Subject: Refuse crane for our waste-to-energy plants

We build waste incineration plants and fit each one out for its owner. We need an overhead travelling crane with a grab to mix refuse in the pit and feed the furnace hopper. We expect to order about twenty a year. The aim is €250,000 each, including three bays of runway; longer halls will repeat the bay.

The crane lifts 10 t on its ropes, grab included, and 6 t of that must be refuse. It makes some 200,000 lifts a year, day and night, in damp, dusty air. We need 16 m of lift at 35 m/min or more. The shut grab must clear a hopper rim 7 m below the top of the runway rail, and must close within 30 s even in dense refuse. Along the pit we need 55 m/min and 10 m of travel on three bays; across it, 45 m/min, with the grab's centre reaching within 3.2 m of either rail.

The hall is fixed. Rails are 22.5 m apart, with corbels every 6 m and walls 950 mm behind the rails. Each corbel has six M24 sockets, 50 mm deep: four on a rectangle 280 mm across the rail line by 250 mm along it, and two 250 mm apart, 790 mm behind it. Roof steel starts 3.5 m above the rail. No wheel may press harder than 180 kN. Supply is 380 V, three-phase, 50 Hz, with 127.4 kW of rated output allowed for the main motors.

Operators sit in a control room, and nobody may be aboard while anything moves. A power failure must not drop the load or open the grab. Wheels and rope drums must be changeable with the crane on its runway.

You are a steel fabricator with a small machine shop. We know that your lathe takes nothing over 400 mm across and that you handle plate in lengths up to 6 m.

**Design reasoning**

**What the pit asks for**

Two figures shape this crane. The grab may weigh only 4 t, because 6 t of the 10 t must be refuse. And 200,000 lifts a year is four million in twenty years, so fatigue sizes the steel before strength does.

The hopper rim settles the bridge. A single girder would carry the winch underneath. With two girders and the trolley on top, the drum axes stand 2.55 m above the runway rail. Under a girder whose underside is 0.79 m below that rail they would hang at least 3.3 m lower, and the grab with them. At top hoist my shut tips are about 6.1 m below the rail, so that loss would put them well below the rim. I take two girders.

**Hanging and closing the grab**

A mechanical grab closes by its own ropes, but needs a second controlled winch, and the price leaves little room for one. I choose a hydraulic grab with its own 22 kW pump. All four ropes then only lift, and one motor can drive them. The price of that is a power cable that must follow the grab.

One drum could hold four ropes, but they would all hang in one plane. Two drums with axes 1,900 mm apart, narrowing to 560 mm at the suspension beam, give a V that resists swinging. One double-ended motor drives both through two reducers, so the drums cannot drift out of step.

- Rope: 98 kN over four ropes, with the V at its widest, is about 25 kN each. An 18 mm rope breaks at 226 kN, a factor of nine.
- Torque: 98 kN × 0.254 m = 24.9 kN m at the drums. The 90 kW motor gives 29.5 kN m through ratio 27, after gear losses.
- Speed: 740 / 27 × 1.596 m = 44 m/min, which takes 72 kW at the ropes with full load.
- Brakes: the load puts 24.9 / 27 = 0.92 kN m on the motor shaft. Each of the two spring-closed brakes holds 1.8 kN m, so either holds alone.

The drums are S355, 508 mm across with a 25.4 mm wall. Under a groove 16.4 mm remains, so the rope's squeeze is 25,000 / (21 × 16.4) = 73 N/mm². They are too big for the lathe. Each is made as two halves, grooved on the mill with opposite hands and butt-welded in the plain middle. Seventeen turns a rope cover 18 m of lift, with three dead turns left at the bottom besides the clamped one.

Each drum hangs between a barrel coupling on the reducer's splined shaft and a plummer block. The coupling acts as a hinge, so the bearings need not line up exactly, and the drum slides off with its reducer in place.

The grab's cable winds on a reel with 850 mm discs. Above the drum it would reach 2,546 + 320 + 850 = 3,716 mm over the rail, into the roof steel, so it goes underneath. A chain from the right drum, 38 teeth to 59, pays out 1,594 mm of cable for each 1,596 mm of rope.

**Getting the girders past the runway**

Each girder is a welded S355 box, 1,651 mm deep, with 12.7 mm flanges and 7.94 mm webs. Allowing 10.5 t for the trolley, each girder sees 100 kN. At midspan that is 563 kN m, or 32 N/mm² on 17.4 million mm³. A box 1,150 mm deep in the same plate would swing through 53 N/mm² on every pass. I want the welds of the rail clips well under 50, so I keep the depth. The trolley load then bends the girder by only 8 mm.

That depth cannot run to the ends. The end plate's outer face is 191 mm from the rail's middle, and the runway flange reaches 203 mm, so a full-depth end plate would hit it. The undersides therefore slope up over the last 2.1 m, where the bending moment is small anyway.

The trolley rail runs midway between the webs. Diaphragms carry it at least every 590 mm; without them the top flange alone would take the wheel loads. The girders' flanges and web strakes are sawn from stock flats under 6 m, with butts staggered. Their web tapers and diaphragms are laser-cut. At twenty cranes a year this needs no tooling and serves the price.

The bridge rolls on four 600 mm wheels. With allowances of 25 t for the bridge and 20.5 t for trolley and load, the worst wheel carries (12.5 + 0.89 × 20.5) / 2 = 15.4 t, about 150 kN. These wheels are sand-cast in 42CrMo4 and milled, since their 650 mm flanges pass the lathe; the dished sides have 15° of draft. The 340 mm trolley wheels are turned. Axles run in sealed spherical roller bearings, and the cheeks are slotted toward the carriage's end, so a wheel set rolls out along the rail after a small lift.

Two 5.5 kW gearmotors push the bridge with 9.5 kN. Rolling resistance at 1% of 45.5 t is 4.5 kN, and the rest accelerates it. Two of 2.2 kW give the trolley 5 kN against 2 kN.

The runway is a welded S235 I-beam that takes the wheel at 150 × 6 / 4 = 225 kN m, or 29 N/mm². A knee brace at each corbel leads side forces into the two rear sockets.

**Seven tines inside four tonnes**

Two plain jaws close badly on tangled refuse, so I use pointed tines that meet as shells. Six would need shells about a fifth wider each side; eight add another cylinder and three more pins to a grab with no mass to spare. I settle on seven.

Each tine is a closed box. S355 cheeks of 7.94 mm surround the pins, and beyond them 4.76 mm wear steel is enough. Shells are 6.35 mm and tips 19 mm, also in 450 HB steel, which needs low-hydrogen welding. Alloy steel pins of 70 mm turn in greased bronze bushes.

A 100 mm cylinder at 180 bar pushes 141 kN. Its lever about the pivot is shortest with the grab shut, 366 mm, which gives just over 51 kN m and about 20 kN at each tip. The seven cylinders need 26 l from widest open to shut. That takes 16 s at 100 l/min. At full pressure the 22 kW motor limits flow to about 73 l/min, and closing takes some 24 s with losses. Pilot check valves keep the grab shut without power.

**Cables, assembly and access**

Three cables run over a festoon on the wall to the bridge box, then over a second festoon to the trolley. A slip ring feeds the reel. Inside the grab a turned manifold splits two feed hoses into two for each cylinder.

Girders and end carriages are welded separately, laid out square, reamed together, then dowelled and bolted. The trolley follows: frame, load cells, winch frame, reel and motor, then each reducer with its drum and brake, and then the railings of the brake platforms. The grab is built last and hung on the ropes.

The only ways aboard are two gates. Opening either drops the main contactor and sets every brake, and the reset key is outside.

The brake platforms stand 0.55 m above the walkways' handrails, which might not stop a fall into the pit. So each platform has its own railing, 1,250 mm high like those at the trolley's ends. A self-closing gate shuts one end, and two short bars close the gap beside the brake at the other. The posts are bolted to the ends of the platform's outriggers, so the railing comes off when a drum has to come out.

**Check against the brief**

- 10 t on the ropes: met in torque and brakes; a load test follows. Not shown in rope: hoist class M8 asks for a factor of nine, and nothing evens the load between a drum's two ropes. I still have to work out an equaliser or a stronger rope.
- 6 t of refuse: to be tested. I estimate the grab with oil and slings just under 4 t, which leaves almost no margin. The shut shells hold about 9 m³ when heaped to their upper ends, so 6 t takes 0.67 t/m³; I have to ask you for your refuse's density.
- Lift and hoist speed: met, 18 m at 44 m/min.
- Hopper rim: met, by more than 0.8 m.
- Closing: to be tested in dense refuse; about 24 s at full pressure by calculation.
- Travel speeds: met, 65 and 50 m/min.
- Travel along the pit: met, 11.2 m between the final limit switches.
- Reach across: met, 2.87 m from the left rail and 2.62 m from the right. The ropes leave both drums on the same side, so I shift the winch 130 mm back; the grab still hangs 124 mm off the trolley's middle.
- Roof: met; the brakes are highest, at 3.11 m.
- Wheel load: about 150 kN, to be confirmed by weighing.
- Motor power: met by rated output, with no margin: 90 + 22 + 11 + 4.4 = 127.4 kW. All take 380 V at 50 Hz.
- Corbels, span and walls: met, with rails 22.5 m apart, bays of 6 m, bolts 36 mm deep in all six sockets, and nothing on the bridge over 0.53 m behind a rail.
- Power failure and nobody aboard: to be tested at commissioning.
- Wheel changes on the runway: met by layout. Journals of 100 and 70 mm pass slots of 106 and 76 mm once sweeps, housings and, at driven wheels, gearmotors are off.
- Drum changes on the runway: to be tested. A drum slides off its reducer, but only 0.63 m remains between its discs and the roof steel for lifting it out. The tackle and the drum's way out must be settled before release.
- Damp, dusty air: to be tested. Wheel and drum bearings are sealed, and the junction boxes are IP65.
- Twenty years of lifts: to be tested. No trial runs four million lifts, so the fatigue of welds, shafts and gears has to be calculated first.
- Price: not costed, which I must do before any release. Stock flats, one hoist motor and bought drives serve it.

Two weak spots remain. In wet refuse the shells can bite more than 7 t; the overload relay then stops hoisting at 11 t, and the operator must drop the bite and take another. The other is a need missed, full guarding against falls: the trolley's decks have no railings along their sides, so work there needs a harness. These decks, too, stand higher than the walkways' handrails, by 0.25 m. Before release I have to work out a landing between each deck and the platform 0.3 m above it, a ladder from the walkway 1.5 m below that passes the bridge's junction box and motors, and the railings and gate round them, as high as those at the ends and bolted on so that a drum can still come out. The model doesn't have these yet. The railings at the trolley's ends and on the brake platforms also still need a toe board and a second mid rail: 0.6 m is open under their single bar, and slightly more under the platforms' gates, so a tool or even a person could slip through. The end carriages' tops are open to the pit for 2 m between the girders, just inside the gates. They need a railing that clears the trolley. It would leave barely 0.3 m to walk on, and the gates would swing into it, so the tops must also be widened outward and the gates made to slide. None of this is in the model yet.

design.py (build123d, millimetres) builds the pieces and their assembly, and ends with product, the parts list, where each made piece names the folder of its shop programs. Part 1 of 5:

FILE: design.py
"""A 10 t double-girder waste crane with a seven-tine electro-hydraulic grab, on three bays of its runway."""

import functools
import math
from types import SimpleNamespace

from build123d import *


# Plate and flat bar, in the mill's inch thicknesses
T3, T5, T6, T8, T10, T13, T19, T25, T32, T38 = 3.04, 4.76, 6.35, 7.94, 9.53, 12.7, 19.05, 25.4, 31.75, 38.1
CLEAR = {5: 5.5, 10: 11, 12: 13.5, 16: 17.5, 20: 22, 24: 26}  # ISO 273 clearance holes
HEXAGON = {5: (8, 3.5), 10: (16, 6.4), 12: (18, 7.5), 16: (24, 10), 20: (30, 12.5), 24: (36, 15)}  # ISO 4017: across flats, height
BORED_PLAY, CUT_PLAY, PRESS = 0.2, 0.35, 0.09  # round a boss that is welded into a bored or a laser-cut hole; interference of ground press fits

# Runway. Heights on runway and bridge count from the top of its rail.
SPAN = 22500
BAY, BAYS = 6000, 3
RUNWAY_HALF = BAY * BAYS / 2
P43 = SimpleNamespace(high=140, foot=114, head=70, head_high=42, web=14.5)  # GB 2585, 43 kg/m
P24 = SimpleNamespace(high=107, foot=92, head=51, head_high=26, web=11)  # 24 kg/m light rail
RAIL_TOE, CLIP_LIP = 11, 12
CLIP_PITCH = 700  # opposed pairs
RUNWAY_FLANGE, RUNWAY_WEB, RUNWAY_RIB, RUNWAY_RIB_PITCH = 406.4, 863.6, 177.8, 1000
RUNWAY_MID = -P43.high - T19 - RUNWAY_WEB / 2
OVERRUN = 750  # the beam runs on past its last corbel, under the stop's gusset
RUNWAY_LONG = 2 * (RUNWAY_HALF + OVERRUN)
RUNWAY_STOP_Y, RUNWAY_STOP, RUNWAY_STOP_HIGH = RUNWAY_HALF - T25 / 2, 304.8, 1200  # for 415 kN from the buffer
ANCHORS = (280, 250)  # the six sockets in each corbel
TIE_X, TIE_LEAN, TIE_WIDE, TIE_FOOT = -115, 38, 101.6, (330, 152.4)  # on each corbel a knee brace takes the top flange's side forces
TIE_FOOT_X = TIE_X - RUNWAY_WEB * math.tan(math.radians(TIE_LEAN))
CORBEL_SOCKETS = [(x, side * ANCHORS[1] / 2) for x in (TIE_FOOT_X, -ANCHORS[0] / 2, ANCHORS[0] / 2) for side in (-1, 1)]

# Wheel sets: a hollow splined axle in two flanged housings
BIG = SimpleNamespace(tread_d=600, flange_d=650, tread=90, wide=140, seat=115, collar=125, key=(32, 18, 110),
                      bearing=(100, 180, 55), seal=(125, 12), cheek_gap=150, shoulder=135, half=215,
                      spigot=220, rim=300, rim_thick=22, bolt=16, bolt_circle=260, bolts=4, spline=(50, 58), spline_from=-30, spline_to=90,
                      case_from=290, case_long=270, case_r=170, motor_up=360, motor_r=130, motor_long=800, post=(235, 120), post_d=63.5, post_bolt=20, ear=25,
                      sweep_bolts=200, sweep_high=430)
SMALL = SimpleNamespace(tread_d=315, flange_d=340, tread=66, wide=110, seat=80, collar=88, key=(22, 14, 80),
                        bearing=(70, 125, 38), seal=(90, 10), cheek_gap=75, shoulder=68, half=130,
                        spigot=155, rim=220, rim_thick=18, bolt=12, bolt_circle=188, bolts=4, spline=(32, 38), spline_from=-5, spline_to=65,
                        case_from=190, case_long=170, case_r=110, motor_up=200, motor_r=90, motor_long=480, post=(155, 80), post_d=44.45, post_bolt=16, ear=20,
                        sweep_bolts=160, sweep_high=320)
WHEEL_HUB_D, WHEEL_RIM_D, WHEEL_WEB, WEB_HOLE = 210, 470, 60, 8  # the cast web of a bridge wheel, and its clamping holes
SPLINE_TEETH, SPIGOT_PLAY, END_FLOAT, SEAL_PRESS, M6 = 12, 0.1, 1, 0.3, 0.02  # M6: a bearing seat's m6 over size

# End carriages
WHEELBASE, CARRIAGE_HALF, CARRIAGE_FLANGE = 5000, 2900, 355.6
CARRIAGE_LOW, CARRIAGE_WEB, CHEEK_LONG = 125, 685.8, 800
CARRIAGE_MID = CARRIAGE_LOW + CARRIAGE_WEB / 2
CARRIAGE_TOP = CARRIAGE_LOW + CARRIAGE_WEB + T13
BIG.cheek = (CHEEK_LONG, CARRIAGE_LOW - BIG.tread_d / 2, CARRIAGE_LOW + CARRIAGE_WEB - BIG.tread_d / 2)
CARRIAGE_BOX = WHEELBASE - CHEEK_LONG
BUFFER_Z, BUFFER_PLATE, BRIDGE_BUFFER, TROLLEY_BUFFER = 905, 290, 250, 125  # a bridge buffer meets 12.6 kJ at full speed
SWEEP_GAP, SWEEP_EDGE, SWEEP_HOLE_DEEP = 10, 12, 26
JOINT_WIDE, JOINT_PAD_HIGH = 740, 660.4
JOINT_BOLTS = [(y, z) for y in (-315, 315) for z in (-270, -90, 90, 270)]  # M24 10.9
JOINT_DOWEL, JOINT_DOWELS = (20, 50), [(-315, 0), (315, 0)]  # reamed with the bridge laid out square

# Girders
GAUGE, GIRDER_TOP, GIRDER_FLANGE, GIRDER_WIDE = 2500, 860, 508, 470
UPPER_STRAKE, LOWER_STRAKE = 787.4, 838.2  # each web is two strakes, butt-welded from lengths under 6 m
# The butts of neighbouring strakes and flanges lie 300 or more apart. The welding jig sets a camber of 22, a thousandth of the span:
# the root gap of each web butt opens by 1.3 toward the top, and the flanges follow. The girders are drawn straight
TOP_LENGTHS, WEB_LENGTHS, BOTTOM_LENGTHS = 7, 5, 3
KNEE_X, TAPER_FROM, TAPER_END = 8900, 8600, 30
GIRDER_HALF = SPAN / 2 - BIG.cheek_gap - T10 - T32 - T19
WEB_TOP = GIRDER_TOP - T13
SEAM_Z = WEB_TOP - UPPER_STRAKE
WEB_LOW = SEAM_Z - LOWER_STRAKE
TAPER_RUN, TAPER_RISE = GIRDER_HALF - KNEE_X, LOWER_STRAKE - TAPER_END
TAPER_ANGLE = math.degrees(math.atan2(TAPER_RISE, TAPER_RUN))
SLOPED_FLANGE = (math.hypot(TAPER_RUN, TAPER_RISE), TAPER_ANGLE, TAPER_ANGLE)  # long, bevels
GIRDER_INSIDE = GIRDER_WIDE - 2 * T8
DIAPHRAGMS, DIAPHRAGM_PITCH, DIAPHRAGM_HIGH, END_DIAPHRAGM_X = 15, 1180, 1575, (9440, 10905)
RAIL_DIAPHRAGM_HIGH, SNIPE = 300, 25
STRINGER, STRINGER_DOWN, STRINGER_LONG = 76.2, 380, 5540  # against buckling of the webs
TROLLEY_STOP_X, TROLLEY_STOP, TROLLEY_STOP_HIGH, RAIL_LENGTHS = 10900, 127, 440, 5

# Walkways and handrails
DECK_Z, DECK_FROM, DECK_WIDE, DECK_THICK, DECK_SHEETS, WALKWAY_HALF = -20, 1510, 1219.2, T5, 9, 10950
WALKWAY_EDGE = DECK_FROM + DECK_WIDE
BRACKET_DEEP, BRACKET_TIP, BRACKET_FROM, END_BRACKET_X = 180, 75, (GAUGE + GIRDER_WIDE) / 2, 10400
BRACKET_DIAPHRAGM_HIGH = WEB_TOP - DECK_Z + DECK_THICK + BRACKET_DEEP
DECK_STIFFENER, DECK_STIFFENER_LENGTHS, DECK_MID = 50.8, 4, DECK_FROM + DECK_WIDE / 2
TOE_BOARD = 177.8
POST_X = [side * x for side in (-1, 1) for x in (1180, 3540, 5900, 8260, END_BRACKET_X)]
POST, POST_LOW, HANDRAIL_Z, MID_RAIL_Z, MID_RAIL = 38.1, -150, 1200, (400, 800), 38.1
HANDRAIL_HALF = 11050  # up to the end carriages
MID_RAIL_HALF = HANDRAIL_HALF - MID_RAIL
POST_Y = WALKWAY_EDGE + T5 + POST / 2
END_RAILING, END_RAILING_X, TROLLEY_RAILING = (2350, 1100), -125, (2900, 1250)  # railings: long, high
GATEWAY, GATE_Z, END_TOE_BOARD = 700, (550, 1000), 101.6  # the only ways onto the crane; an open gate stops every drive
STEP, STEP_Y, STEPS_Z = (380, 152.4), 1890, (260, 540)  # from each end carriage down to the walkways
LAMP_X, LAMP_Z, LAMP_D, HANGER_WIDE, HANGER_FOOT, HANGER_BEND = 4030, -260, 460, 180, 140, 10
LAMP_Y = -WALKWAY_EDGE - T5 - HANGER_FOOT / 2
SIGN, SIGN_AT, SIREN_X, SENSOR_X = (970, 600), (-610, 540), 130, -9900

# Travel limits: toward each end, a slow-down switch and then a final switch run over a steel flag beside the rail
BRIDGE_LIMITS, TROLLEY_LIMITS, LIMIT_MARGIN = (200, 2000), (500, 1400), 200  # final and slow-down, from the middle; the final one trips this far before the buffers
TRAVEL_SWITCH, TRAVEL_SWITCH_BOLTS, FLAG_OFF = (80, 80, 40), (65, 65), 135
RUNWAY_FLAG, GIRDER_FLAG = ((high, slow - final + LIMIT_MARGIN + 100) for high, (final, slow) in ((177.8, BRIDGE_LIMITS), (127, TROLLEY_LIMITS)))  # high, long

# Trolley. Heights count from the top of its rail.
TROLLEY_X, TROLLEY_BASE, TROLLEY_HALF, TROLLEY_WIDE = 80, 3700, 2250, 3000
SIDE_BEAM, SIDE_BEAM_LOW, CROSS_BEAM, CROSS_BEAM_X = (304.8, 406.4), 90, (203.2, 304.8), 1530
TROLLEY_CHEEK, TROLLEY_CHEEK_LOW, TROLLEY_BUFFER_Z = 400, 38, 240
SIDE_BEAM_HALF = (TROLLEY_BASE - TROLLEY_CHEEK) / 2 - T13
TROLLEY_NOSE = (TROLLEY_BASE + TROLLEY_CHEEK) / 2 + T19
FRAME_TOP = SIDE_BEAM_LOW + SIDE_BEAM[1]
FLOOR = FRAME_TOP + T6
SMALL.cheek = (TROLLEY_CHEEK, TROLLEY_CHEEK_LOW - SMALL.tread_d / 2, FRAME_TOP - SMALL.tread_d / 2)
END_DECK, SIDE_DECK, END_BEAM = 762, 508, (203.2, 76.2)

# Winch frame, on four load cells. x counts from the motor.
WINCH_X, WINCH_HALF, WINCH_BEAM, WINCH_TIE, REDUCER_Y = -130, 1500, (508, 203.2), (152.4, 152.4), 1180
CELL_AT, CELL_HIGH, CELL_BOLTS, CELL_FOOT = (1560, 1220), 60, 230, (320, 177.8)
WINCH_LOW = FLOOR + T25 + CELL_HIGH + T32
WINCH_MID, WINCH_TOP = WINCH_LOW + WINCH_BEAM[1] / 2, WINCH_LOW + WINCH_BEAM[1]
WINCH_INSIDE, WINCH_OUTSIDE = REDUCER_Y - WINCH_BEAM[0] / 2, REDUCER_Y + WINCH_BEAM[0] / 2
TIE_TOP, MOTOR_TIE_X = WINCH_MID + WINCH_TIE[1] / 2, 190
REDUCER_STAND, PEDESTAL = (304.8, 457.2), (254, 406.4)  # both are centred on the winch beam, and bear next to its side walls
PLATFORM_X, PLATFORM_WIDE, OUTRIGGER_X = (-420, 1720), 660.4, (-280, 280, 1400)
PLATFORM_EDGE, RAILING_BOLTS, RAILING_RETURN = WINCH_OUTSIDE + PLATFORM_WIDE, (100, 90), 280
PLATFORM_RAIL_Y, PLATFORM_RAIL_Z = PLATFORM_EDGE + T25 + POST / 2, TIE_TOP + T6 + TROLLEY_RAILING[1]  # the handrail's middle; the beacon's cable rises below it, on the inner side of the mid rail
DEVICE_POST, DEVICE_POST_HIGH, BEACON_AT, CAMERA_AT = 76.2, 600, (950, -2040), (-1370, -1100)

# Hoist
AXIS_Z = WINCH_MID + 857
MOTOR_HIGH, MOTOR_HALF, MOTOR_FEET, MOTOR_SHAFT, COUPLING_Y = 315, 480, (508, 508), 80, 652  # IEC 315 L
HOOD_R, HOOD_LONG, HOOD_BOLTS = 150, 440, 370  # over each gear coupling
DRUM_X, LAYSHAFT_X, REDUCER_HIGH, REDUCER_FEET_X, REDUCER_FEET_Y = 950, 400, 530, (190, 1250), 500
FIRST_STAGE, SECOND_STAGE = 5.4, 5
BRAKE_D, BRAKE_Y, BRAKE_HIGH, BRAKE_FEET, THRUSTER_X = 630, 1680, 475, (560, 350), -680
PEDESTAL_Y, BEARING_Y, BEARING_HIGH, BEARING_FEET = REDUCER_Y, 1060, 175, 390  # a drum has room to slide off its reducer's shaft
SWITCH_Y, SWITCH_FEET, SPINDLE, BELLOWS_Y, BELLOWS_GAP, CROSS_PIN, CROSS_PINS = 1330, 290, 25, 1175, 20, (5, 50), 50
FOOT = 35  # the feet of motor, reducers, brakes and plummer blocks; the shims that line them up are left out
DRUM_D, DRUM_WALL, DRUM_LONG, DRUM_DISC_D, STUB_D, STUB_NECK, STUB_FROM = 508, 25.4, 1510, 640, 200, 140, 745
DRUM_END = DRUM_LONG / 2 + T38
CIRCLIP = SimpleNamespace(groove=(96.5, 3.15), thick=3, wide=9, nose=12)  # DIN 471, 100 x 3: it holds a drum's locating bearing against its shoulder
# A barrel coupling carries each drum on its reducer's shaft (DIN 5480, 130). It is a hinge, so the drum's two bearings need not line up
OUTPUT = SimpleNamespace(spline=(120, 130), end=660, shoulder=830, spigot=310, flange=(420, 20), bolts=8, bolt_circle=380)
ROPE_D, GROOVE_D, GROOVE_PITCH, GROOVE_TURNS, GROOVE_FROM, GROOVE_START, RUN_OUT = 18, 19.02, 21, 17, 375, -45, 20  # groove radius 0.53 d
ROPE_R, GROOVE_R = DRUM_D / 2, (DRUM_D + GROOVE_D - ROPE_D) / 2  # the rope lies half sunk
GROOVE_TO = GROOVE_FROM + GROOVE_TURNS * GROOVE_PITCH
EMPTY_TURNS = 2  # as drawn; at the bottom of the pit three dead turns stay on, besides the clamped one
ROPE_LEAVES = GROOVE_FROM + EMPTY_TURNS * GROOVE_PITCH
ROPE_PER_DEGREE = math.radians(ROPE_R)
CLAMP_ANGLES, CLAMP_GAP, CLAMP_TOP = (30, 90), 4, 28
CROSS_OVER, ROPE_END, ROPE_BEDDED = (150, 270), 480, 17.8  # degrees from a rope's tip: where it skips a groove, and how far it is drawn solid; across, once its strands have bedded in
CLAMP_BOLTS = [(angle, GROOVE_TO - GROOVE_PITCH * (1 + angle / 360)) for angle in CLAMP_ANGLES]  # angle, and how far from the drum's middle

# Cable reel, under the right drum and 95 clear of its ropes. Its chain drive makes it pay out as much as they do
REEL_X, REEL_D, CABLE_DRUM_LONG, CABLE_DISC_D, CABLE_SHAFT, CABLE_BEARING_BOLTS, FLANGE_UNIT_EAR, FLANGE_UNIT_PAD = 824, 762, 380, 850, 63.5, 210, 23, T25
GRAB_CABLE, REEL_PITCH, REEL_FROM, REEL_TURNS, GUIDE_WIRE = 26, 28, -152, 10, 6.35  # three dead turns stay on
GUIDE_R = (REEL_D + GUIDE_WIRE) / 2 + 0.075
REEL_INLET, REEL_OUTLET, REEL_HOLES = (-48, -38), (195, -140), (40, 50)  # the cable's way: in through a disc (x, y), out through the barrel (angle, z)
CLEAT_ANGLES, CLEAT_BOLT, CLEAT_HIGH = (240, 270), -26, 30
UNIT_COLLAR, ROTOR_COLLAR = (CABLE_SHAFT, 58), (CABLE_SHAFT, 233)  # bore, and where the set screw sits
SLIP_RING_Y, SLIP_RING_BOLTS = 740, [(100, -30), (100, 30)]
CHAIN_PITCH, CHAIN_INSIDE, CHAIN_HIGH, CHAIN_Y, TOOTH_HIGH = 19.05, 11.68, 16, 825, 5.5  # ISO 606 12B
REEL_TEETH, DRUM_TEETH, REEL_SPROCKET_BOLTS, DRUM_SPROCKET_BOLTS = 59, 38, (80, 80), (120, 120)
REEL_PITCH_R, DRUM_PITCH_R = (CHAIN_PITCH / 2 / math.sin(math.pi / teeth) for teeth in (REEL_TEETH, DRUM_TEETH))
CHAIN_CENTRES = math.hypot(DRUM_X - REEL_X, AXIS_Z - WINCH_MID)
CHAIN_LEAN, STRAND_LEAN = (math.degrees(math.asin(rise / CHAIN_CENTRES)) for rise in (DRUM_X - REEL_X, REEL_PITCH_R - DRUM_PITCH_R))
CHAIN_GUARD = SimpleNamespace(wide=460, low=-200, high=1010, deep=100, bend=4, slot=210, front=25, back=-130, post=22.225)  # about the reel's sprocket
CHAIN_GUARD.posts = [(x, y) for x in (-205, 205) for y in (200, 500)]
TENSIONER_AT, RIDER_AT, RIDER_D = (-REEL_PITCH_R - CHAIN_HIGH / 2 - 40, 280), (15, 90), 50  # on the slack strand

# Grab. Radii count from its middle, heights from the tines' pivots; the tines stand open.
# With slings and 160 l of oil it weighs just under 4 t, which leaves 6 t of the crane's 10 t for the waste.
GRAB_Z, HOIST_UP, HOIST_DOWN = -6150, 2500, 15500
TINES, FIRST_TINE, TINE_SHUT, TINE_WIDER = 7, -83, 54.5, 5.5
TINE_STEP = 360 / TINES
PIVOT, CAP_PIN, ROD_PIN = (600, 0), (560, 1080), (1000, 280)
TANK_D, TANK_LOW, TANK_HIGH = 812.8, -85, 455
LID_Z = TANK_LOW + TANK_HIGH + T25
RIB_GAP, RIB_TOP, RIB_WAIST, LUG_R = 140, 1195, 530, 100
COVER_R, RING_BORE, COVER_BOLT_R = 510, 790, 470  # cover and ring have a corner at each bolt
COVER_Z = RIB_TOP + T25 + T25
PIVOT_D, CYLINDER_PIN_D, PIN_PLAY = 70, 60, 0.2
BUSH_D, PIVOT_TUBE_D, PIVOT_TUBE_LONG, NIPPLE_ANGLE = 85, 110, 180, 70
PIVOT_EYE, ROD_EYE = (125, 91, 125), (114, 41, 115)  # across, and from where to where off the tine's middle
PIN_FLANGE, PIN_FLANGE_D, PIN_BOLTS = 10, {CYLINDER_PIN_D: 110, PIVOT_D: 124}, {CYLINDER_PIN_D: 88, PIVOT_D: 100}
SPINE_WIDE, SPINE_CENTRE, SPINE_R, SPINE_FROM, SPINE_END, SPINE_TAIL = 215.9, (1850, -620), 972, 1175, -29, 640
SHELL_CENTRE, SHELL_R, SHELL_START, SHELL_END, SHELL_TAIL = (1620, -830), 920, 102, -15, 610
SHELL_ROOT, SHELL_GAP = SPINE_WIDE / 2, 10  # half width at the root; half the gap between shut shells
BELLY_LONG, SPINE_GAP, CHEEK_SEAM, ROOT_PLATE_ANGLE = 684, 190.5, 1250, 45  # the spine is a closed box
TIP_LAP, TIP_OUT, TIP_WIDE, TIP_POINT = 200, 220, 190, 30
BARREL_D, BORE_D, ROD_D, BARREL_LONG, PORT_AT = 120, 100, 56, 710, (400, 90, 22)  # the ports: along, inward, sideways
STROKE = (-50, 430)  # from the length as drawn
GUARD_LEAN, GUARD_OFF, GUARD_FROM, GUARD_LONG, GUARD_BEND = 34, 88, -76, 760, 10
GUARD_HALF, GUARD_DEEP = (103, 196), (120, 250)  # at the top, at the bottom
GUARD_TAB, GUARD_TAB_AT = 50.8, 470  # an arm of each rib holds the guard's lower part
GUARD_BOLTS = [(x, side * y) for x, y in ((-45, 40), (GUARD_TAB_AT, RIB_GAP / 2 + T10 + GUARD_TAB / 2)) for side in (-1, 1)]
PUMP_BOLT_R, PUMP_HOLE, PUMP_FLANGE, VALVE_R, VALVE_BOLTS, FILTER_BOLTS, LID_PORT = 205, 300, 22, 310, 200, 130, 80
CORD, PUMP_RING, PORT_RING, DRAIN_AT = 4, 320, 88, (0, 340)  # O-rings: cord and bores
MANIFOLD_D, MANIFOLD_HIGH, MANIFOLD_LEVELS, MANIFOLD_BOLTS = 200, 140, (25, 80), 120
# Oil ways: across, and the radius at which they end. Their ports are ISO 9974-1: a fine thread under a spot face (across, deep) for the fitting's seal
PORT_DEEP = 26
FEED_WAY = SimpleNamespace(d=16.5, end=-20, thread=27, pitch=2, spot_face=(40, 3))
OIL_WAY = SimpleNamespace(d=10, end=2, thread=18, pitch=1.5, spot_face=(30, 2))
MANIFOLD_Z = COVER_Z - T25 - MANIFOLD_HIGH
BEAM_PIN_Z, BEAM_GAP, BEAM_HOLES, BEAM_CORNER, BEAM_TILT = 1600, 290, (280, 170), 300, 10
HEAD_GAP, HEAD_FOOT = BEAM_GAP + 2 * T19 + 10, 660
SLING_LONG, SLING_PIN, SOCKET_LONG = 580, 36, 500
PLUG_BRACKET_Y, PLUG_BOX_AT, PLUG_BOX_BOLTS, COVER_CABLE_AT = 20, (610, 1620), 140, (320, 80)

# Festoons: IPE 120 tracks
WALL_TRACK_X, WALL_TRACK_Y, WALL_TRACK_Z, WALL_X, MAST_Y, MAST = -11700, (-10100, 8900), 2730, -12200, -2300, 152.4
TRACK_Y, TRACK_Z, TRACK_X, TRACK_POST = 2380, 2300, (-11000, 10650), 76.2
TRACK_POST_X = [side * x for side in (-1, 1) for x in (1180, 5900, END_BRACKET_X)]
TRACK_POST_Y = WALKWAY_EDGE - 60
TRACK_HIGH, SADDLE_R, SADDLE_DOWN, SADDLE_ARM, ARM_WIDE = 120, 200, 300, 550, 101.6  # a saddle's radius is five cable diameters
FESTOON, SADDLE_HALF = ((40, -34), (40, 10), (20, 44)), 58  # hoist, hybrid and signal cable: across, and its place on a saddle
BUMPER, TOW_AT, SAGS = (520, 18, 40), (1800, 1440), (1570, 1350)  # the bumpers meet before the cables do
WALL_CARRIERS, CARRIERS = 3, 5

# Junction boxes
BOX, BOX_BOLTS, BOX_FOOT, BOX_SILL, DIN_RAIL_Z, TERMINAL_Z, GLAND_GAP, GLAND_Y = (800, 250, 500), (560, 330), 15, 30, 150, 370, 10, 60
EARTH_AT, LUG_THICK, LUG_LONG = (0, -170), 2, 30
BRIDGE_DEVICES_X, TROLLEY_DEVICES_X = (-200, -100, 0, 150, 250), (-200, 150, 250)
BRIDGE_BOX_AT, TROLLEY_BOX_AT, FEED_BOX_AT = (-9300, 1740), (1790, 650), (WALL_TRACK_X, -10900, 1300)  # the trolley box's door opens onto 2 m of free deck
FEED_GLANDS = (20, 40, 40)
BRIDGE_GLANDS = (20, 10, 10, 20, 10, 10, 10, 10, 10, 20, 40, 40, 20, 40, 40)
TROLLEY_GLANDS = (26, 10, 40, 10, 10, 10, 10, 12, 12, 16, 16, 10, 40, 40, 20)
BOARD, BOARD_HOLES, BOARD_AT = (150, 70, 2), (140, 36), (-40, 200)
CELL_GLANDS_X = (-45, -15, 15, 45)

S235, S355, C45, CRMO, WEAR = "mild steel S235", "structural steel S355", "steel C45", "alloy steel 42CrMo4", "wear steel 450 HB"
YELLOW, RED, GREEN, BLUE = "#f5960f paint", "#f04a1a paint", "#4f8a78 paint", "#2f6ca8 paint"
SLATE, DARK, MAROON, GREY, WHITE = "#46504a paint", "#33302f paint", "#6a2430 paint", "#b4b6b4 paint", "#f0eee8 paint"

# Ways to stand a piece that was drawn on the XY plane
UPRIGHT = Rot(90, 0, 0)  # y up, z toward the front
BACKWARD = Rot(-90, 0, 0)  # z toward the back
ACROSS = Plane.YZ.location  # y up, z toward the right
QUARTER, HALF, OVER = Rot(0, 0, 90), Rot(0, 0, 180), Rot(0, 180, 0)
SIDES = (-1, 1)
ON_FLOOR = (Align.CENTER, Align.CENTER, Align.MIN)

PIECES = {}


def listed(entry):
    """Enters a piece in the parts list under its function's name."""
    def register(build):
        folder = build.__name__.removeprefix("make_")
        name = folder.replace("_", " ").capitalize()
        PIECES[name] = entry if "bought" in entry else {"folder": folder, **entry}

        @functools.cache
        def labelled():
            shape = build()
            shape.label = name
            return shape
        return labelled
    return register


def made(material, finish, **more):
    return listed({"material": material, "finish": finish, **more})


def bought(name, finish, kg, **more):
    return listed({"bought": name, "finish": finish, "grams": kg * 1000, "material": "steel", **more})


def standard(name):
    return listed({"bought": name})


def locked(size):
    return standard(f"ISO4017 {size} with thread lock")


def tapped(d, mouth, bottom):
    pitch = {3: 0.5, 6: 1, 10: 1.5, 12: 1.75, 16: 2, 20: 2.5, 24: 3}[d]
    return {"male": False, "d": d, "pitch": pitch, "from": list(mouth), "to": list(bottom)}


def polar(centre, radius, angle):
    return (centre[0] + radius * math.cos(math.radians(angle)), centre[1] + radius * math.sin(math.radians(angle)))


def row(count, pitch):
    """Evenly spaced places about zero."""
    return [(k - (count - 1) / 2) * pitch for k in range(count)]


def lengths(count, half):
    """The middles of equal lengths that lie end to end about zero."""
    return row(count, 2 * half / count)


def corners(long, wide):
    return [(x, y) for x in row(2, long) for y in row(2, wide)]


def pair(apart):
    return [(x, 0) for x in row(2, apart)]


def holes(d, places):
    return [(d, place) for place in places]


# ---------------------------------------------------------------- stock shapes

def flat_bar(long, wide, thick, drilled=()):
    """Along x, centred; drilled lists (diameter, place)."""
    with BuildPart() as bar:
        Box(long, wide, thick)
        for d, place in drilled:
            with Locations(place):
                Hole(d / 2)
    return bar.part


def bevelled_bar(wide, thick, long, start, end):
    """Its top face runs along x from 0, on z = 0; its ends are sawn at these angles."""
    near_edge, far_edge = (x - thick * math.tan(math.radians(bevel)) for x, bevel in ((0, start), (long, end)))
    with BuildPart() as bar:
        with BuildSketch(Plane.XZ):
            Polygon((0, 0), (near_edge, -thick), (far_edge, -thick), (long, 0), align=None)
        extrude(amount=wide / 2, both=True)
    return bar.part


def plate(outline, thick, drilled=()):
    with BuildPart() as blank:
        with BuildSketch():
            Polygon(*outline, align=None)
        extrude(amount=thick / 2, both=True)
        for d, place in drilled:
            with Locations(place):
                Hole(d / 2)
    return blank.part


def bored(blank, bores, clamped):
    """A plate with milled bores (diameter, place), their lead-ins, and two holes by which it is held meanwhile."""
    with BuildPart() as piece:
        add(blank)
        for d, at in bores:
            with Locations((*at, blank.bounding_box().max.Z)):
                CounterSinkHole(d / 2, d / 2 + 1, counter_sink_angle=90)
        with Locations(*clamped):
            Hole(3.3)
    return piece.part


def disc(across, thick, drilled=()):
    with BuildPart() as blank:
        Cylinder(across / 2, thick)
        for d, place in drilled:
            with Locations(place):
                Hole(d / 2)
    return blank.part


def box_tube(wide, high, wall, long):
    """A cold-formed hollow section, along z from 0."""
    with BuildPart() as tube:
        with BuildSketch():
            RectangleRounded(wide, high, 2 * wall)
            RectangleRounded(wide - 2 * wall, high - 2 * wall, wall, mode=Mode.SUBTRACT)
        extrude(amount=long)
    return tube.part


def railing_tube(long):
    return box_tube(POST, POST, 3, long)


def railing_post(long):
    return box_tube(POST, POST, 4, long)


def ring(across, bore, long):
    with BuildPart() as tube:
        with BuildSketch():
            Circle(across / 2)
            Circle(bore / 2, mode=Mode.SUBTRACT)
        extrude(amount=long)
    return tube.part


def turned(*profile):
    """About z, from the corners (diameter, z) of its section; a third number chamfers that corner."""
    with BuildPart() as piece:
        with BuildSketch(Plane.XZ) as section:
            Polygon(*[(d / 2, z) for d, z, *_ in profile], align=None)
            for d, z, *broken in profile:
                if broken:
                    chamfer(section.vertices().sort_by_distance((d / 2, z, 0))[0], broken[0])
        revolve(axis=Axis.Z)
    return piece.part


def sleeve(across, bore, long):
    return turned((bore, 0, 1), (across, 0, 1), (across, long, 1), (bore, long, 1))


def greased_sleeve(across, bore, long, hole=5):
    """With a hole through the middle of its wall, toward x, whose mouth takes an M6 nipple."""
    with BuildPart() as piece:
        add(sleeve(across, bore, long))
        add([rod(d, (x, 0, long / 2), (across, 0, long / 2)) for d, x in ((hole, 0), (6, across / 2 - 10))], mode=Mode.SUBTRACT)
    return piece.part


def block(xs, ys, zs):
    """A cuboid between two x, two y and two z."""
    return Solid.make_box(*(abs(b - a) for a, b in (xs, ys, zs)), Plane((min(xs), min(ys), min(zs))))


def rod(d, start, end):
    way = Vector(end) - Vector(start)
    return Solid.make_cylinder(d / 2, way.length, Plane(start, z_dir=way))


def bent_side(long, deep, thick, bend):
    """A side that is bent up from the edge of a sheet on z = 0. It runs along x, toward +y; deep gives its height at both ends."""
    outer = bend + thick
    with BuildPart() as side:
        with BuildSketch(Plane.YZ), Locations((0, outer)):
            Circle(outer)
            Circle(bend, mode=Mode.SUBTRACT)
            Rectangle(outer, outer, align=(Align.MIN, Align.MAX), mode=Mode.INTERSECT)
        extrude(amount=long)
        with BuildSketch(Plane.XZ.offset(-outer)):
            Polygon((0, outer), (long, outer), (long, deep[1]), (0, deep[0]), align=None)
        extrude(amount=thick)
    return side.part


def hex_bolt(d, long):
    flats, high = HEXAGON[d]
    with BuildPart() as bolt:
        with BuildSketch():
            RegularPolygon(flats / 2, 6, major_radius=False)
        extrude(amount=high)
        add(rod(d, (0, 0, 0), (0, 0, -long)))
    return bolt.part


def dowel(d, long):
    return turned((0, 0), (d, 0, d / 10), (d, long, d / 10), (0, long))


def rail(size, long):
    web, head, neck = size.web / 2, size.head / 2, size.high - size.head_high
    half = [(size.foot / 2, 0), (size.foot / 2, RAIL_TOE), (size.foot / 2 - CLIP_LIP - 2, RAIL_TOE), (web, RAIL_TOE + 10),
            (web, neck), (head, neck + 8), (head, size.high - 6), (head - 6, size.high)]
    with BuildPart() as length:
        with BuildSketch():
            Polygon(*half, *[(-x, y) for x, y in reversed(half)], align=None)
        extrude(amount=long / 2, both=True)
    return length.part


def finned(radius, long, fins):
    """A motor's ribbed frame, along z from 0."""
    with BuildPart() as frame:
        with BuildSketch():
            Circle(radius * 0.9)
            with PolarLocations(radius * 0.9, fins):
                Rectangle(radius * 0.2, radius * 0.05)
        extrude(amount=long)
    return frame.part


# ---------------------------------------------------------------- runway

@made(S235, SLATE)
def make_runway_flange():
    return flat_bar(RUNWAY_LONG / 4, RUNWAY_FLANGE, T19)


@made(S235, SLATE)
def make_runway_bottom_flange():
    return flat_bar(BAY, RUNWAY_FLANGE, T19, holes(CLEAR[24] + 2, corners(BAY - ANCHORS[1], ANCHORS[0])))


@made(S235, SLATE)
def make_runway_end_flange():
    return flat_bar(OVERRUN, RUNWAY_FLANGE, T19, holes(CLEAR[24] + 2, corners(OVERRUN - ANCHORS[1], ANCHORS[0])[:2]))


@locked("M24x55")
def make_anchor_bolt():
    return hex_bolt(24, 55)


@made(S235, SLATE)
def make_runway_web():
    return flat_bar(RUNWAY_LONG / 5, RUNWAY_WEB, T10)


@made(S235, SLATE)
def make_runway_stiffener():
    return flat_bar(RUNWAY_WEB, RUNWAY_RIB, T10)


@made(S235, SLATE)
def make_support_stiffener():
    return flat_bar(RUNWAY_WEB, RUNWAY_RIB, T19)


@made(S235, SLATE)
def make_runway_tie():
    """Mitred to stand between the top flange and its foot."""
    half, mitre = RUNWAY_WEB / 2 / math.cos(math.radians(TIE_LEAN)), TIE_WIDE / 2 * math.tan(math.radians(TIE_LEAN))
    return plate([(end * half - side * mitre, side * TIE_WIDE / 2) for end, side in ((-1, -1), (1, -1), (1, 1), (-1, 1))], T19)


@made(S235, SLATE)
def make_tie_foot():
    return flat_bar(*TIE_FOOT, T19, holes(CLEAR[24], pair(ANCHORS[1])))


@made(S355, SLATE)
def make_runway_stop():
    return flat_bar(RUNWAY_STOP_HIGH, RUNWAY_STOP, T25)


@made(S355, SLATE)
def make_stop_gusset():
    base = OVERRUN - T25 / 2 - 10
    return plate([(0, 0), (base, 0), (base, 40), (60, RUNWAY_STOP_HIGH - 20), (0, RUNWAY_STOP_HIGH - 20)], T19)


@made(S235, SLATE)
def make_runway_flag():
    return box_tube(50.8, RUNWAY_FLAG[0], 3, RUNWAY_FLAG[1])


@bought("precast concrete corbel of the hall", "#9a968c paint", 1400, material="concrete", threads=[tapped(24, (*at, 0), (*at, -50)) for at in CORBEL_SOCKETS])
def make_corbel():
    """z = 0 carries the runway beam; x points into the hall."""
    wall = SPAN / 2 + WALL_X
    with BuildPart() as corbel:
        with BuildSketch(Plane.XZ):
            Polygon((wall, 0), (wall, -1200), (-450, -1200), (250, -450), (250, 0), align=None)
        extrude(amount=250, both=True)
        with Locations(*CORBEL_SOCKETS):
            Hole(12, 50)
    return corbel.part


@bought("crane rail 43 kg/m GB 2585", "blackened steel", 800)
def make_runway_rail():
    return rail(P43, 2 * RUNWAY_STOP_Y)


@bought("weld-on rail clip", DARK, 0.9)
def make_rail_clip():
    with BuildPart() as clip:
        with BuildSketch(Plane.XZ):
            Polygon((0, 0), (50, 0), (50, 14), (20, 25), (-CLIP_LIP, 25), (-CLIP_LIP, RAIL_TOE), (0, RAIL_TOE), align=None)
        extrude(amount=50, both=True)
    return clip.part


# ---------------------------------------------------------------- wheel sets

def spline_outline(size, play=0.0):
    """The serration in the axle, or with play that of the gearmotor's shaft."""
    root, tip, step = size.spline[0] / 2 + 0.5 - play, size.spline[1] / 2 - play, 360 / SPLINE_TEETH
    return [polar((0, 0), r, (k + share) * step) for k in range(SPLINE_TEETH) for r, share in ((root, -0.35), (tip, -0.15), (tip, 0.15), (root, 0.35))]


def key_floor(size):
    """From the axis to the floor of the axle's DIN 6885 keyway."""
    return size.seat / 2 - round(0.62 * size.key[1])


def keyway_top(size):
    return key_floor(size) + size.key[1] + 0.4


def housing_bolts(size):
    return [polar((0, 0), size.bolt_circle / 2, (k + 0.5) * 360 / size.bolts) for k in range(size.bolts)]


def torque_posts(size):
    return [(side * size.post[0], size.post[1]) for side in SIDES]


def wheel(size):
    half, tread = size.wide / 2, size.tread / 2
    with BuildPart() as piece:
        add(turned((size.seat, -half, 2), (size.flange_d, -half), (size.flange_d, -tread), (size.tread_d, -tread),
                   (size.tread_d, tread), (size.flange_d, tread), (size.flange_d, half), (size.seat, half, 2)))
        add(block((0, keyway_top(size)), row(2, size.key[0]), (-half, half)), mode=Mode.SUBTRACT)
    return piece.part


def wheel_recess(beyond=10):
    """The dished side of a cast wheel, with 15 degrees of draft."""
    deep = (BIG.wide - WHEEL_WEB) / 2 + beyond
    with BuildPart() as dish:
        with BuildSketch(Plane.XZ) as section:
            with Locations(((WHEEL_HUB_D + WHEEL_RIM_D) / 4, (WHEEL_WEB + deep) / 2)):
                Trapezoid((WHEEL_RIM_D - WHEEL_HUB_D) / 2, deep, 75, rotation=180)
            fillet(section.vertices().group_by(Axis.Y)[0], 20)
        revolve(axis=Axis.Z)
    return dish.part


WEB_HOLES = [polar((0, 0), (WHEEL_HUB_D + WHEEL_RIM_D) / 4, 60 * k) for k in range(6)]


def axle(size):
    """z points to the gearmotor. The wheel is pressed on up to the collar."""
    journal, seat, relief = size.bearing[0] + M6, size.seat + PRESS, size.spline[1] + 2
    with BuildPart() as piece:
        add(turned((relief, -size.half, 1), (journal, -size.half, 2), (journal, -size.shoulder), (seat, -size.shoulder, 1.5),
                   (seat, size.wide / 2), (size.collar, size.wide / 2), (size.collar, size.shoulder, 1), (journal, size.shoulder),
                   (journal, size.half, 2), (relief, size.half, 1), (relief, size.spline_to), (size.spline[0], size.spline_to),
                   (size.spline[0], size.spline_from), (relief, size.spline_from)))
        with BuildSketch(Plane.YZ.offset(key_floor(size))):
            SlotOverall(size.key[2], size.key[0], rotation=90)
        extrude(amount=size.key[1], mode=Mode.SUBTRACT)
        with BuildSketch(Plane.XY.offset(size.spline_from)):
            Polygon(*spline_outline(size), align=None)
        extrude(amount=size.spline_to - size.spline_from, mode=Mode.SUBTRACT)
    return piece.part


def wheel_key(size):
    with BuildPart() as key:
        with BuildSketch(Plane.YZ):
            SlotOverall(size.key[2], size.key[0], rotation=90)
        extrude(amount=size.key[1])
    return key.part


def housing(size):
    """z = 0 bears on the cheek."""
    face = size.cheek_gap + T19
    mouth, floor, nose = size.shoulder - 5 - face, size.shoulder + size.bearing[2] + END_FLOAT - face, size.half - face
    outer, spigot, seal_floor = size.bearing[1], size.spigot - SPIGOT_PLAY, nose - size.seal[1]
    with BuildPart() as piece:
        add(turned((outer, mouth, 1), (spigot, mouth, 1), (spigot, 0), (size.rim, 0), (size.rim, size.rim_thick, 2),
                   (size.spigot - 10, size.rim_thick), (size.spigot - 10, nose, 3), (size.seal[0], nose, 1), (size.seal[0], seal_floor),
                   (size.seal[0] - 10, seal_floor), (size.seal[0] - 10, floor + 4), (outer - 16, floor + 4), (outer - 16, floor), (outer, floor)))
        with Locations(*housing_bolts(size)):
            Hole(CLEAR[size.bolt] / 2)
    return piece.part


def raceway(size):
    """Where the inner ring with its rollers meets the outer ring."""
    return size.bearing[1] - 24


def bearing_ring(size, seat, play=0.0):
    """From a seat to the crowned raceway."""
    wide, race = size.bearing[2], raceway(size) - play
    return turned((seat, 0, 1), (race - 6, 0), (race, wide / 2), (race - 6, wide), (seat, wide, 1))


def cheek_blank(size):
    """A wheel's side plate about the axle, as cut: the wheel set rolls out along the rail through the slot, and the bore keeps 2 mm of stock."""
    long, low, high = size.cheek
    with BuildPart() as blank:
        with BuildSketch():
            with Locations((0, (low + high) / 2)):
                Rectangle(long, high - low)
            Circle(size.spigot / 2 - 2, mode=Mode.SUBTRACT)
            Rectangle(long, size.bearing[0] + 6, align=(Align.MIN, Align.CENTER), mode=Mode.SUBTRACT)
        extrude(amount=T19 / 2, both=True)
        with Locations(*housing_bolts(size)):
            Hole(size.bolt / 2)
    return blank.part


def cheek(size):
    """Each pair is bored in line after welding. Its end is tapped for the rail sweep."""
    end = size.cheek[0] / 2
    with BuildPart() as piece:
        add(bored(cheek_blank(size), [(size.spigot, (0, 0))], [(x, 200) for x in row(2, size.cheek[0] - 80)]))
        with Locations(OVER * Pos(0, 0, T19 / 2)):
            CounterSinkHole(size.spigot / 2, size.spigot / 2 + 1, counter_sink_angle=90)
        add([rod(10, (end, y, 0), (end - SWEEP_HOLE_DEEP, y, 0)) for y in row(2, size.sweep_bolts)], mode=Mode.SUBTRACT)
    return piece.part


def sweep_holes(size):
    return [(x, size.tread_d / 2 + z) for x, z in corners(2 * size.cheek_gap + T19, size.sweep_bolts)]


def sweep_plate(size, thick, drilled=()):
    """Bolted across both cheeks, ahead of the wheel; y = 0 is the top of the rail."""
    half = size.cheek_gap + T19 + SWEEP_EDGE
    side = [(60, SWEEP_GAP), (half, half - 65), (half, size.sweep_high)]
    return plate([*side, *[(-x, y) for x, y in reversed(side)]], thick, [*holes(CLEAR[10], sweep_holes(size)), *drilled])


def torque_post(size):
    long = size.case_from - size.cheek_gap - T19
    with BuildPart() as post:
        Cylinder(size.post_d / 2, long, align=ON_FLOOR)
        with Locations((0, 0, long)):
            Hole(size.post_bolt / 2, 2.5 * size.post_bolt)
    return post.part


def last_gear(size, room=0.0):
    """The wheel on a gearmotor's output shaft, as a plain disc, or with room its chamber."""
    return rod(2 * (size.case_r - 25 + 10 * room), (0, 0, 40 - room), (0, 0, 90 + room))


def gearmotor(size):
    """Parallel-shaft gear case with its brake motor; z = 0 is the face toward the wheel."""
    long, r = size.case_long, size.motor_r
    with BuildPart() as unit:
        with BuildSketch(), Locations((0, size.motor_up / 2)):
            SlotCenterToCenter(size.motor_up, 2 * size.case_r, rotation=90)
        extrude(amount=long)
        chamfer(unit.edges().group_by(Axis.Z)[-1], 20)
        with BuildSketch(), Locations((0, size.post[1])):
            SlotCenterToCenter(2 * size.post[0], size.post_d)
        extrude(amount=size.ear)
        add(rod(size.case_r, (0, 0, long), (0, 0, long + 25)))
        with Locations((0, size.motor_up, long)):
            add(finned(r * 1.1, size.motor_long * 0.6, 20))
            add(turned((0, -20), (2.3 * r, -20), (2.3 * r, 30), (0, 30)))
            add(turned((0, size.motor_long * 0.6), (2.2 * r, size.motor_long * 0.6), (2.2 * r, size.motor_long * 0.92, 25),
                       (0.8 * r, size.motor_long * 0.92), (0.8 * r, size.motor_long, 5), (0, size.motor_long)))
            add(block((-60, 60), (-r - 70, -r * 0.7), (80, 220)))  # terminal box
        with Locations(*torque_posts(size)):
            Hole(CLEAR[size.post_bolt] / 2)
        add([rod(size.spline[1] + 0.1, (0, 0, 0), (0, 0, long - 15)), last_gear(size, 0.2)], mode=Mode.SUBTRACT)
    return unit.part


def gearmotor_shaft(size):
    with BuildPart() as shaft:
        with BuildSketch(Plane.XY.offset(size.spline_from - size.case_from)):
            Polygon(*spline_outline(size, 0.1), align=None)
        extrude(amount=size.spline_to - size.spline_from + 10)
        add([rod(size.spline[1], (0, 0, size.spline_to + 10 - size.case_from), (0, 0, size.case_long - 20)), last_gear(size)])
    return shaft.part


def buffer(across, stud, stud_long):
    return turned((0, -stud_long), (stud, -stud_long), (stud, 0), (across, 0), (across, across * 0.3), (across * 0.85, across * 0.4), (across, across * 0.5),
                  (across, across * 0.8), (across * 0.7, across), (0, across))


def buffer_stud(d, long):
    return [{**tapped(d, (0, 0, 0), (0, 0, -long)), "male": True}]


BIG_BEARING, SMALL_BEARING = "sealed spherical roller bearing BS2-2220-2RS, 100 x 180 x 55", "sealed spherical roller bearing BS2-2214-2RS, 70 x 125 x 38"
BRIDGE_DRIVE = "parallel-shaft geared motor 380 V 5.5 kW 1440 rpm, ratio 42, with 80 N m brake, encoder and thermal protector"
TROLLEY_DRIVE = "parallel-shaft geared motor 380 V 2.2 kW 1420 rpm, ratio 28, with 30 N m brake, encoder and thermal protector"


@made(CRMO, DARK)
def make_bridge_wheel():
    with BuildPart() as piece:
        add(wheel(BIG))
        add([wheel_recess(), OVER * wheel_recess()], mode=Mode.SUBTRACT)
        with Locations(*WEB_HOLES):
            Hole(WEB_HOLE / 2)
    return piece.part


@made(CRMO, "steel")
def make_bridge_axle():
    return axle(BIG)


@bought("parallel key DIN 6885 A 32 x 18 x 110", "steel", 0.47)
def make_bridge_key():
    return wheel_key(BIG)


@made(C45, DARK)
def make_bridge_housing():
    return housing(BIG)


@bought(BIG_BEARING, "steel", 3.4)
def make_bridge_bearing_inner():
    return bearing_ring(BIG, BIG.bearing[0], 0.1)


@bought(BIG_BEARING, "steel", 2.1)
def make_bridge_bearing_outer():
    return bearing_ring(BIG, BIG.bearing[1])


@bought("lip seal DIN 3760 100 x 125 x 12", "black rubber", 0.09, material="rubber NBR")
def make_bridge_seal():
    return ring(BIG.seal[0] + SEAL_PRESS, BIG.bearing[0], BIG.seal[1])


@locked("M16x40")
def make_bridge_housing_bolt():
    return hex_bolt(16, 40)


@made(S355, YELLOW)
def make_bridge_torque_post():
    return torque_post(BIG)


@bought(BRIDGE_DRIVE, BLUE, 170)
def make_bridge_gearmotor():
    return gearmotor(BIG)


@bought(BRIDGE_DRIVE, "steel", 31)
def make_bridge_gearmotor_shaft():
    return gearmotor_shaft(BIG)


@locked("M20x55")
def make_bridge_drive_bolt():
    return hex_bolt(20, 55)


@made(CRMO, DARK)
def make_trolley_wheel():
    return wheel(SMALL)


@made(CRMO, "steel")
def make_trolley_axle():
    return axle(SMALL)


@bought("parallel key DIN 6885 A 22 x 14 x 80", "steel", 0.18)
def make_trolley_key():
    return wheel_key(SMALL)


@made(C45, DARK)
def make_trolley_housing():
    return housing(SMALL)


@bought(SMALL_BEARING, "steel", 1.05)
def make_trolley_bearing_inner():
    return bearing_ring(SMALL, SMALL.bearing[0], 0.1)


@bought(SMALL_BEARING, "steel", 0.75)
def make_trolley_bearing_outer():
    return bearing_ring(SMALL, SMALL.bearing[1])


@bought("lip seal DIN 3760 70 x 90 x 10", "black rubber", 0.04, material="rubber NBR")
def make_trolley_seal():
    return ring(SMALL.seal[0] + SEAL_PRESS, SMALL.bearing[0], SMALL.seal[1])


@locked("M12x35")
def make_trolley_housing_bolt():
    return hex_bolt(12, 35)


@made(S355, YELLOW)
def make_trolley_torque_post():
    return torque_post(SMALL)


@bought(TROLLEY_DRIVE, BLUE, 63)
def make_trolley_gearmotor():
    return gearmotor(SMALL)


@bought(TROLLEY_DRIVE, "steel", 10)
def make_trolley_gearmotor_shaft():
    return gearmotor_shaft(SMALL)


@locked("M16x40")
def make_trolley_drive_bolt():
    return hex_bolt(16, 40)


# ---------------------------------------------------------------- end carriages

@made(S355, YELLOW)
def make_carriage_top_flange():
    return flat_bar(2 * CARRIAGE_HALF, CARRIAGE_FLANGE, T13)


@made(S355, YELLOW)
def make_carriage_bottom_flange():
    return flat_bar(CARRIAGE_BOX, CARRIAGE_FLANGE, T13)


@made(S355, YELLOW)
def make_carriage_web():
    return flat_bar(CARRIAGE_BOX, CARRIAGE_WEB, T10)


@made(S355, YELLOW)
def make_carriage_diaphragm():
    return flat_bar(2 * BIG.cheek_gap, CARRIAGE_WEB, T8, [(60, (0, 0))])  # vented


@made(S355, YELLOW)
def make_carriage_cheek():
    return cheek(BIG)


@made(S355, YELLOW)
def make_joint_pad():
    return flat_bar(JOINT_WIDE, JOINT_PAD_HIGH, T32, [*holes(24, JOINT_BOLTS), *holes(JOINT_DOWEL[0], JOINT_DOWELS)])


@locked("M24x45 10.9")
def make_joint_bolt():
    return hex_bolt(24, 45)


@standard("ISO2338 20x50")
def make_joint_dowel():
    return dowel(*JOINT_DOWEL)


@made(S355, DARK)
def make_rail_sweep():
    return sweep_plate(BIG, T10)


@locked("M10x25")
def make_sweep_bolt():
    return hex_bolt(10, 25)


@made(S355, YELLOW)
def make_buffer_plate():
    return flat_bar(BUFFER_PLATE, CARRIAGE_FLANGE, T32, [(24, (0, 0))])


@made(S355, YELLOW)
def make_buffer_gusset():
    high = BUFFER_Z + BUFFER_PLATE / 2 - CARRIAGE_TOP - 10
    return plate([(0, 0), (0, high), (-30, high), (-340, 20), (-340, 0)], T10)


@bought("cellular polyurethane crane buffer 250 x 250, 20 kJ, with M24 stud", "black rubber", 9, material="TPU", threads=buffer_stud(24, T32))
def make_bridge_buffer():
    return buffer(BRIDGE_BUFFER, 24, T32)


@made(S355, YELLOW)
def make_end_post():
    return railing_post(END_RAILING[1] - POST / 2)


@made(S235, YELLOW)
def make_end_handrail():
    return railing_tube(END_RAILING[0] + POST)


@made(S235, YELLOW)
def make_end_mid_rail():
    return flat_bar(END_RAILING[0] - POST, MID_RAIL, T5)


@made(S235, YELLOW)
def make_end_toe_board():
    return flat_bar(END_RAILING[0] - POST, END_TOE_BOARD, T5)


@made(S235, YELLOW)
def make_carriage_step():
    return flat_bar(*STEP, T10)

@bought("self-closing safety gate 600 with weld-on spring hinges", YELLOW, 7)
def make_access_gate():
    """About its hinge post, reaching along y."""
    low, high = GATE_Z
    with BuildPart() as gate:  # drawn shut, as one solid
        with BuildSketch(Plane.YZ.offset(POST / 2 + 6)), Locations((GATEWAY / 2 - 40, (low + high) / 2 + 40)):
            RectangleRounded(GATEWAY - 40, high - low + 100, 40)
            RectangleRounded(GATEWAY - 100, high - low + 40, 10, mode=Mode.SUBTRACT)
        extrude(amount=25)
        add([block((POST / 2, POST / 2 + 6), row(2, 25), (z - 50, z + 50)) for z in (low + 100, high - 20)])  # hinge leaves
    return gate.part


@bought("coded safety gate switch 24 V, two channels, with post clamp", "black plastic", 0.3, material="PBT-GF30")
def make_gate_switch():
    with BuildPart() as switch:  # without its U-bolt
        add([block((-POST / 2, POST / 2 + 6), row(2, POST + 12), row(2, 50)), block((POST / 2 + 6, POST / 2 + 31), (-55, 25), row(2, 90))])
        Box(POST, POST, 50, mode=Mode.SUBTRACT)
    return switch.part


# ---------------------------------------------------------------- girders

@made(S355, YELLOW)
def make_girder_top_flange():
    return flat_bar(2 * GIRDER_HALF / TOP_LENGTHS, GIRDER_FLANGE, T13)


@made(S355, YELLOW)
def make_girder_bottom_flange():
    return flat_bar(2 * KNEE_X / BOTTOM_LENGTHS, GIRDER_FLANGE, T13)


@made(S355, YELLOW)
def make_girder_sloped_flange():
    return bevelled_bar(GIRDER_FLANGE, T13, *SLOPED_FLANGE)


@made(S355, YELLOW)
def make_girder_upper_web():
    return flat_bar(2 * GIRDER_HALF / WEB_LENGTHS, UPPER_STRAKE, T8)


@made(S355, YELLOW)
def make_girder_lower_web():
    return flat_bar(2 * TAPER_FROM / WEB_LENGTHS, LOWER_STRAKE, T8)


@made(S355, YELLOW)
def make_girder_web_taper():
    return plate([(TAPER_FROM - KNEE_X, 0), (TAPER_FROM - KNEE_X, -LOWER_STRAKE), (0, -LOWER_STRAKE), (TAPER_RUN, -TAPER_END), (TAPER_RUN, 0)], T8)


def diaphragm(high):
    """Hangs from the top flange; sniped for the long seams, notched for the stringers, with a manhole."""
    with BuildPart() as piece:
        with BuildSketch() as blank:
            Rectangle(GIRDER_INSIDE, high, align=(Align.CENTER, Align.MAX))
            chamfer(blank.vertices(), SNIPE)
            with Locations((0, -high / 2 - 50)):
                SlotOverall(high - 450, 220, rotation=90, mode=Mode.SUBTRACT)
            with Locations(*[(side * GIRDER_INSIDE / 2, -STRINGER_DOWN) for side in SIDES]):
                SlotOverall(2 * STRINGER + 30, 30, mode=Mode.SUBTRACT)
        extrude(amount=T6 / 2, both=True)
    return piece.part


@made(S355, YELLOW)
def make_girder_diaphragm():
    return diaphragm(DIAPHRAGM_HIGH)


@made(S355, YELLOW)
def make_girder_short_diaphragm():
    return diaphragm(UPPER_STRAKE)


@made(S355, YELLOW)
def make_bracket_diaphragm():
    """In the girder's sloped end; it backs the web down to the toe of the last walkway bracket."""
    return diaphragm(BRACKET_DIAPHRAGM_HIGH)


@made(S355, YELLOW)
def make_rail_diaphragm():
    """Fitted tight under the top flange, above the stringers; it carries the trolley's wheel loads from the rail to both webs."""
    with BuildPart() as piece:
        with BuildSketch() as blank:
            Rectangle(GIRDER_INSIDE, RAIL_DIAPHRAGM_HIGH, align=(Align.CENTER, Align.MAX))
            chamfer(blank.vertices().group_by(Axis.Y)[-1], SNIPE)
        extrude(amount=T6 / 2, both=True)
    return piece.part


@made(S355, YELLOW)
def make_girder_stringer():
    return flat_bar(STRINGER_LONG, STRINGER, T6)


@made(S355, YELLOW)
def make_girder_end_plate():
    half, low, high = JOINT_WIDE / 2, -CARRIAGE_MID, GIRDER_TOP - CARRIAGE_MID
    return plate([(-half, low), (half, low), (half, high), (-half, high)], T19, [*holes(CLEAR[24], JOINT_BOLTS), *holes(JOINT_DOWEL[0], JOINT_DOWELS), (40, (0, low + 70))])  # with a vent


@bought("light rail 24 kg/m", "blackened steel", 106)
def make_trolley_rail():
    return rail(P24, 2 * TROLLEY_STOP_X / RAIL_LENGTHS)


@made(S355, YELLOW)
def make_trolley_stop():
    return box_tube(TROLLEY_STOP, TROLLEY_STOP, T10, TROLLEY_STOP_HIGH)


@made(S235, YELLOW)
def make_girder_flag():
    return box_tube(50.8, GIRDER_FLAG[0], 3, GIRDER_FLAG[1])


@made(S235, YELLOW)
def make_travel_switch_pad():
    return flat_bar(100, 88.9, T10, holes(5, corners(*TRAVEL_SWITCH_BOLTS)))


@bought("inductive safety limit switch 24 V, normally closed, 80 x 80 x 40, range 50, IP67", "black plastic", 0.4, material="PBT-GF30")
def make_travel_switch():
    with BuildPart() as switch:
        Box(*TRAVEL_SWITCH, align=ON_FLOOR)
        with Locations(*corners(*TRAVEL_SWITCH_BOLTS)):
            Hole(CLEAR[5] / 2)
    return switch.part


@locked("M5x45")
def make_travel_switch_bolt():
    return hex_bolt(5, 45)


# ---------------------------------------------------------------- walkways

@made(S235, YELLOW)
def make_walkway_bracket():
    """The deck stiffener is welded into its notch."""
    long = WALKWAY_EDGE - BRACKET_FROM
    with BuildPart() as bracket:
        add(plate([(0, 0), (0, -BRACKET_DEEP), (long, -BRACKET_TIP), (long, 0)], T8))
        with Locations((DECK_MID - BRACKET_FROM, 0)):
            Box(T8 + CUT_PLAY, DECK_STIFFENER, T8, align=(Align.CENTER, Align.MAX, Align.CENTER), mode=Mode.SUBTRACT)
    return bracket.part


@made(S235, YELLOW)
def make_deck_stiffener():
    """On edge under the middle of the deck, for its whole length."""
    return flat_bar(2 * WALKWAY_HALF / DECK_STIFFENER_LENGTHS, DECK_STIFFENER, T8)


@made(S235, YELLOW)
def make_walkway_deck():
    return flat_bar(2 * WALKWAY_HALF / DECK_SHEETS, DECK_WIDE, DECK_THICK)


@made(S235, YELLOW)
def make_toe_board():
    return flat_bar(WALKWAY_HALF / 2, TOE_BOARD, T5)


@made(S355, YELLOW)
def make_handrail_post():
    return railing_post(HANDRAIL_Z - POST / 2 - POST_LOW)


@made(S235, YELLOW)
def make_handrail():
    return railing_tube(HANDRAIL_HALF / 2)


@made(S235, YELLOW)
def make_mid_rail():
    return flat_bar(MID_RAIL_HALF / 2, MID_RAIL, T5)


@made(S235, YELLOW)
def make_railing_end():
    return flat_bar(HANDRAIL_Z - MID_RAIL_Z[0] + MID_RAIL, MID_RAIL, T5)


@made(S235, WHITE)
def make_rating_plate():
    with BuildPart() as sign:
        with BuildSketch():
            RectangleRounded(*SIGN, 20)
        extrude(amount=T3 / 2, both=True)
    return sign.part


@made(S235, YELLOW)
def make_lamp_hanger():
    """An angle whose foot lies on z = 0, with its back on y = 0."""
    high = DECK_Z + 50 - LAMP_Z
    with BuildPart() as hanger:
        with BuildSketch(Plane.YZ) as section:
            Polygon((0, 0), (0, high), (-T6, high), (-T6, T6), (-HANGER_FOOT, T6), (-HANGER_FOOT, 0), align=None)
            fillet(section.vertices().sort_by_distance((-T6, T6, 0))[0], HANGER_BEND)
            fillet(section.vertices().sort_by_distance((0, 0, 0))[0], HANGER_BEND + T6)
        extrude(amount=HANGER_WIDE / 2, both=True)
        with Locations((0, -HANGER_FOOT / 2)):
            Hole(CLEAR[12] / 2)
    return hanger.part


@bought("high-bay lamp 220 V 250 W IP65", WHITE, 6, material="aluminium", threads=[tapped(12, (0, 0, 0), (0, 0, -25))])
def make_lamp():
    return turned((12, 0), (70, 0), (70, -110), (150, -120), (150, -230), (300, -330), (LAMP_D, -480), (LAMP_D - 8, -480), (294, -334),
                  (110, -250), (110, -400), (60, -450), (0, -450), (0, -25), (12, -25))


@locked("M12x25")
def make_fitting_bolt():
    return hex_bolt(12, 25)


@made(S235, YELLOW)
def make_siren_strap():
    return flat_bar(MID_RAIL_Z[1] - MID_RAIL_Z[0] + MID_RAIL, 50.8, T6, [(CLEAR[12], (0, 0))])
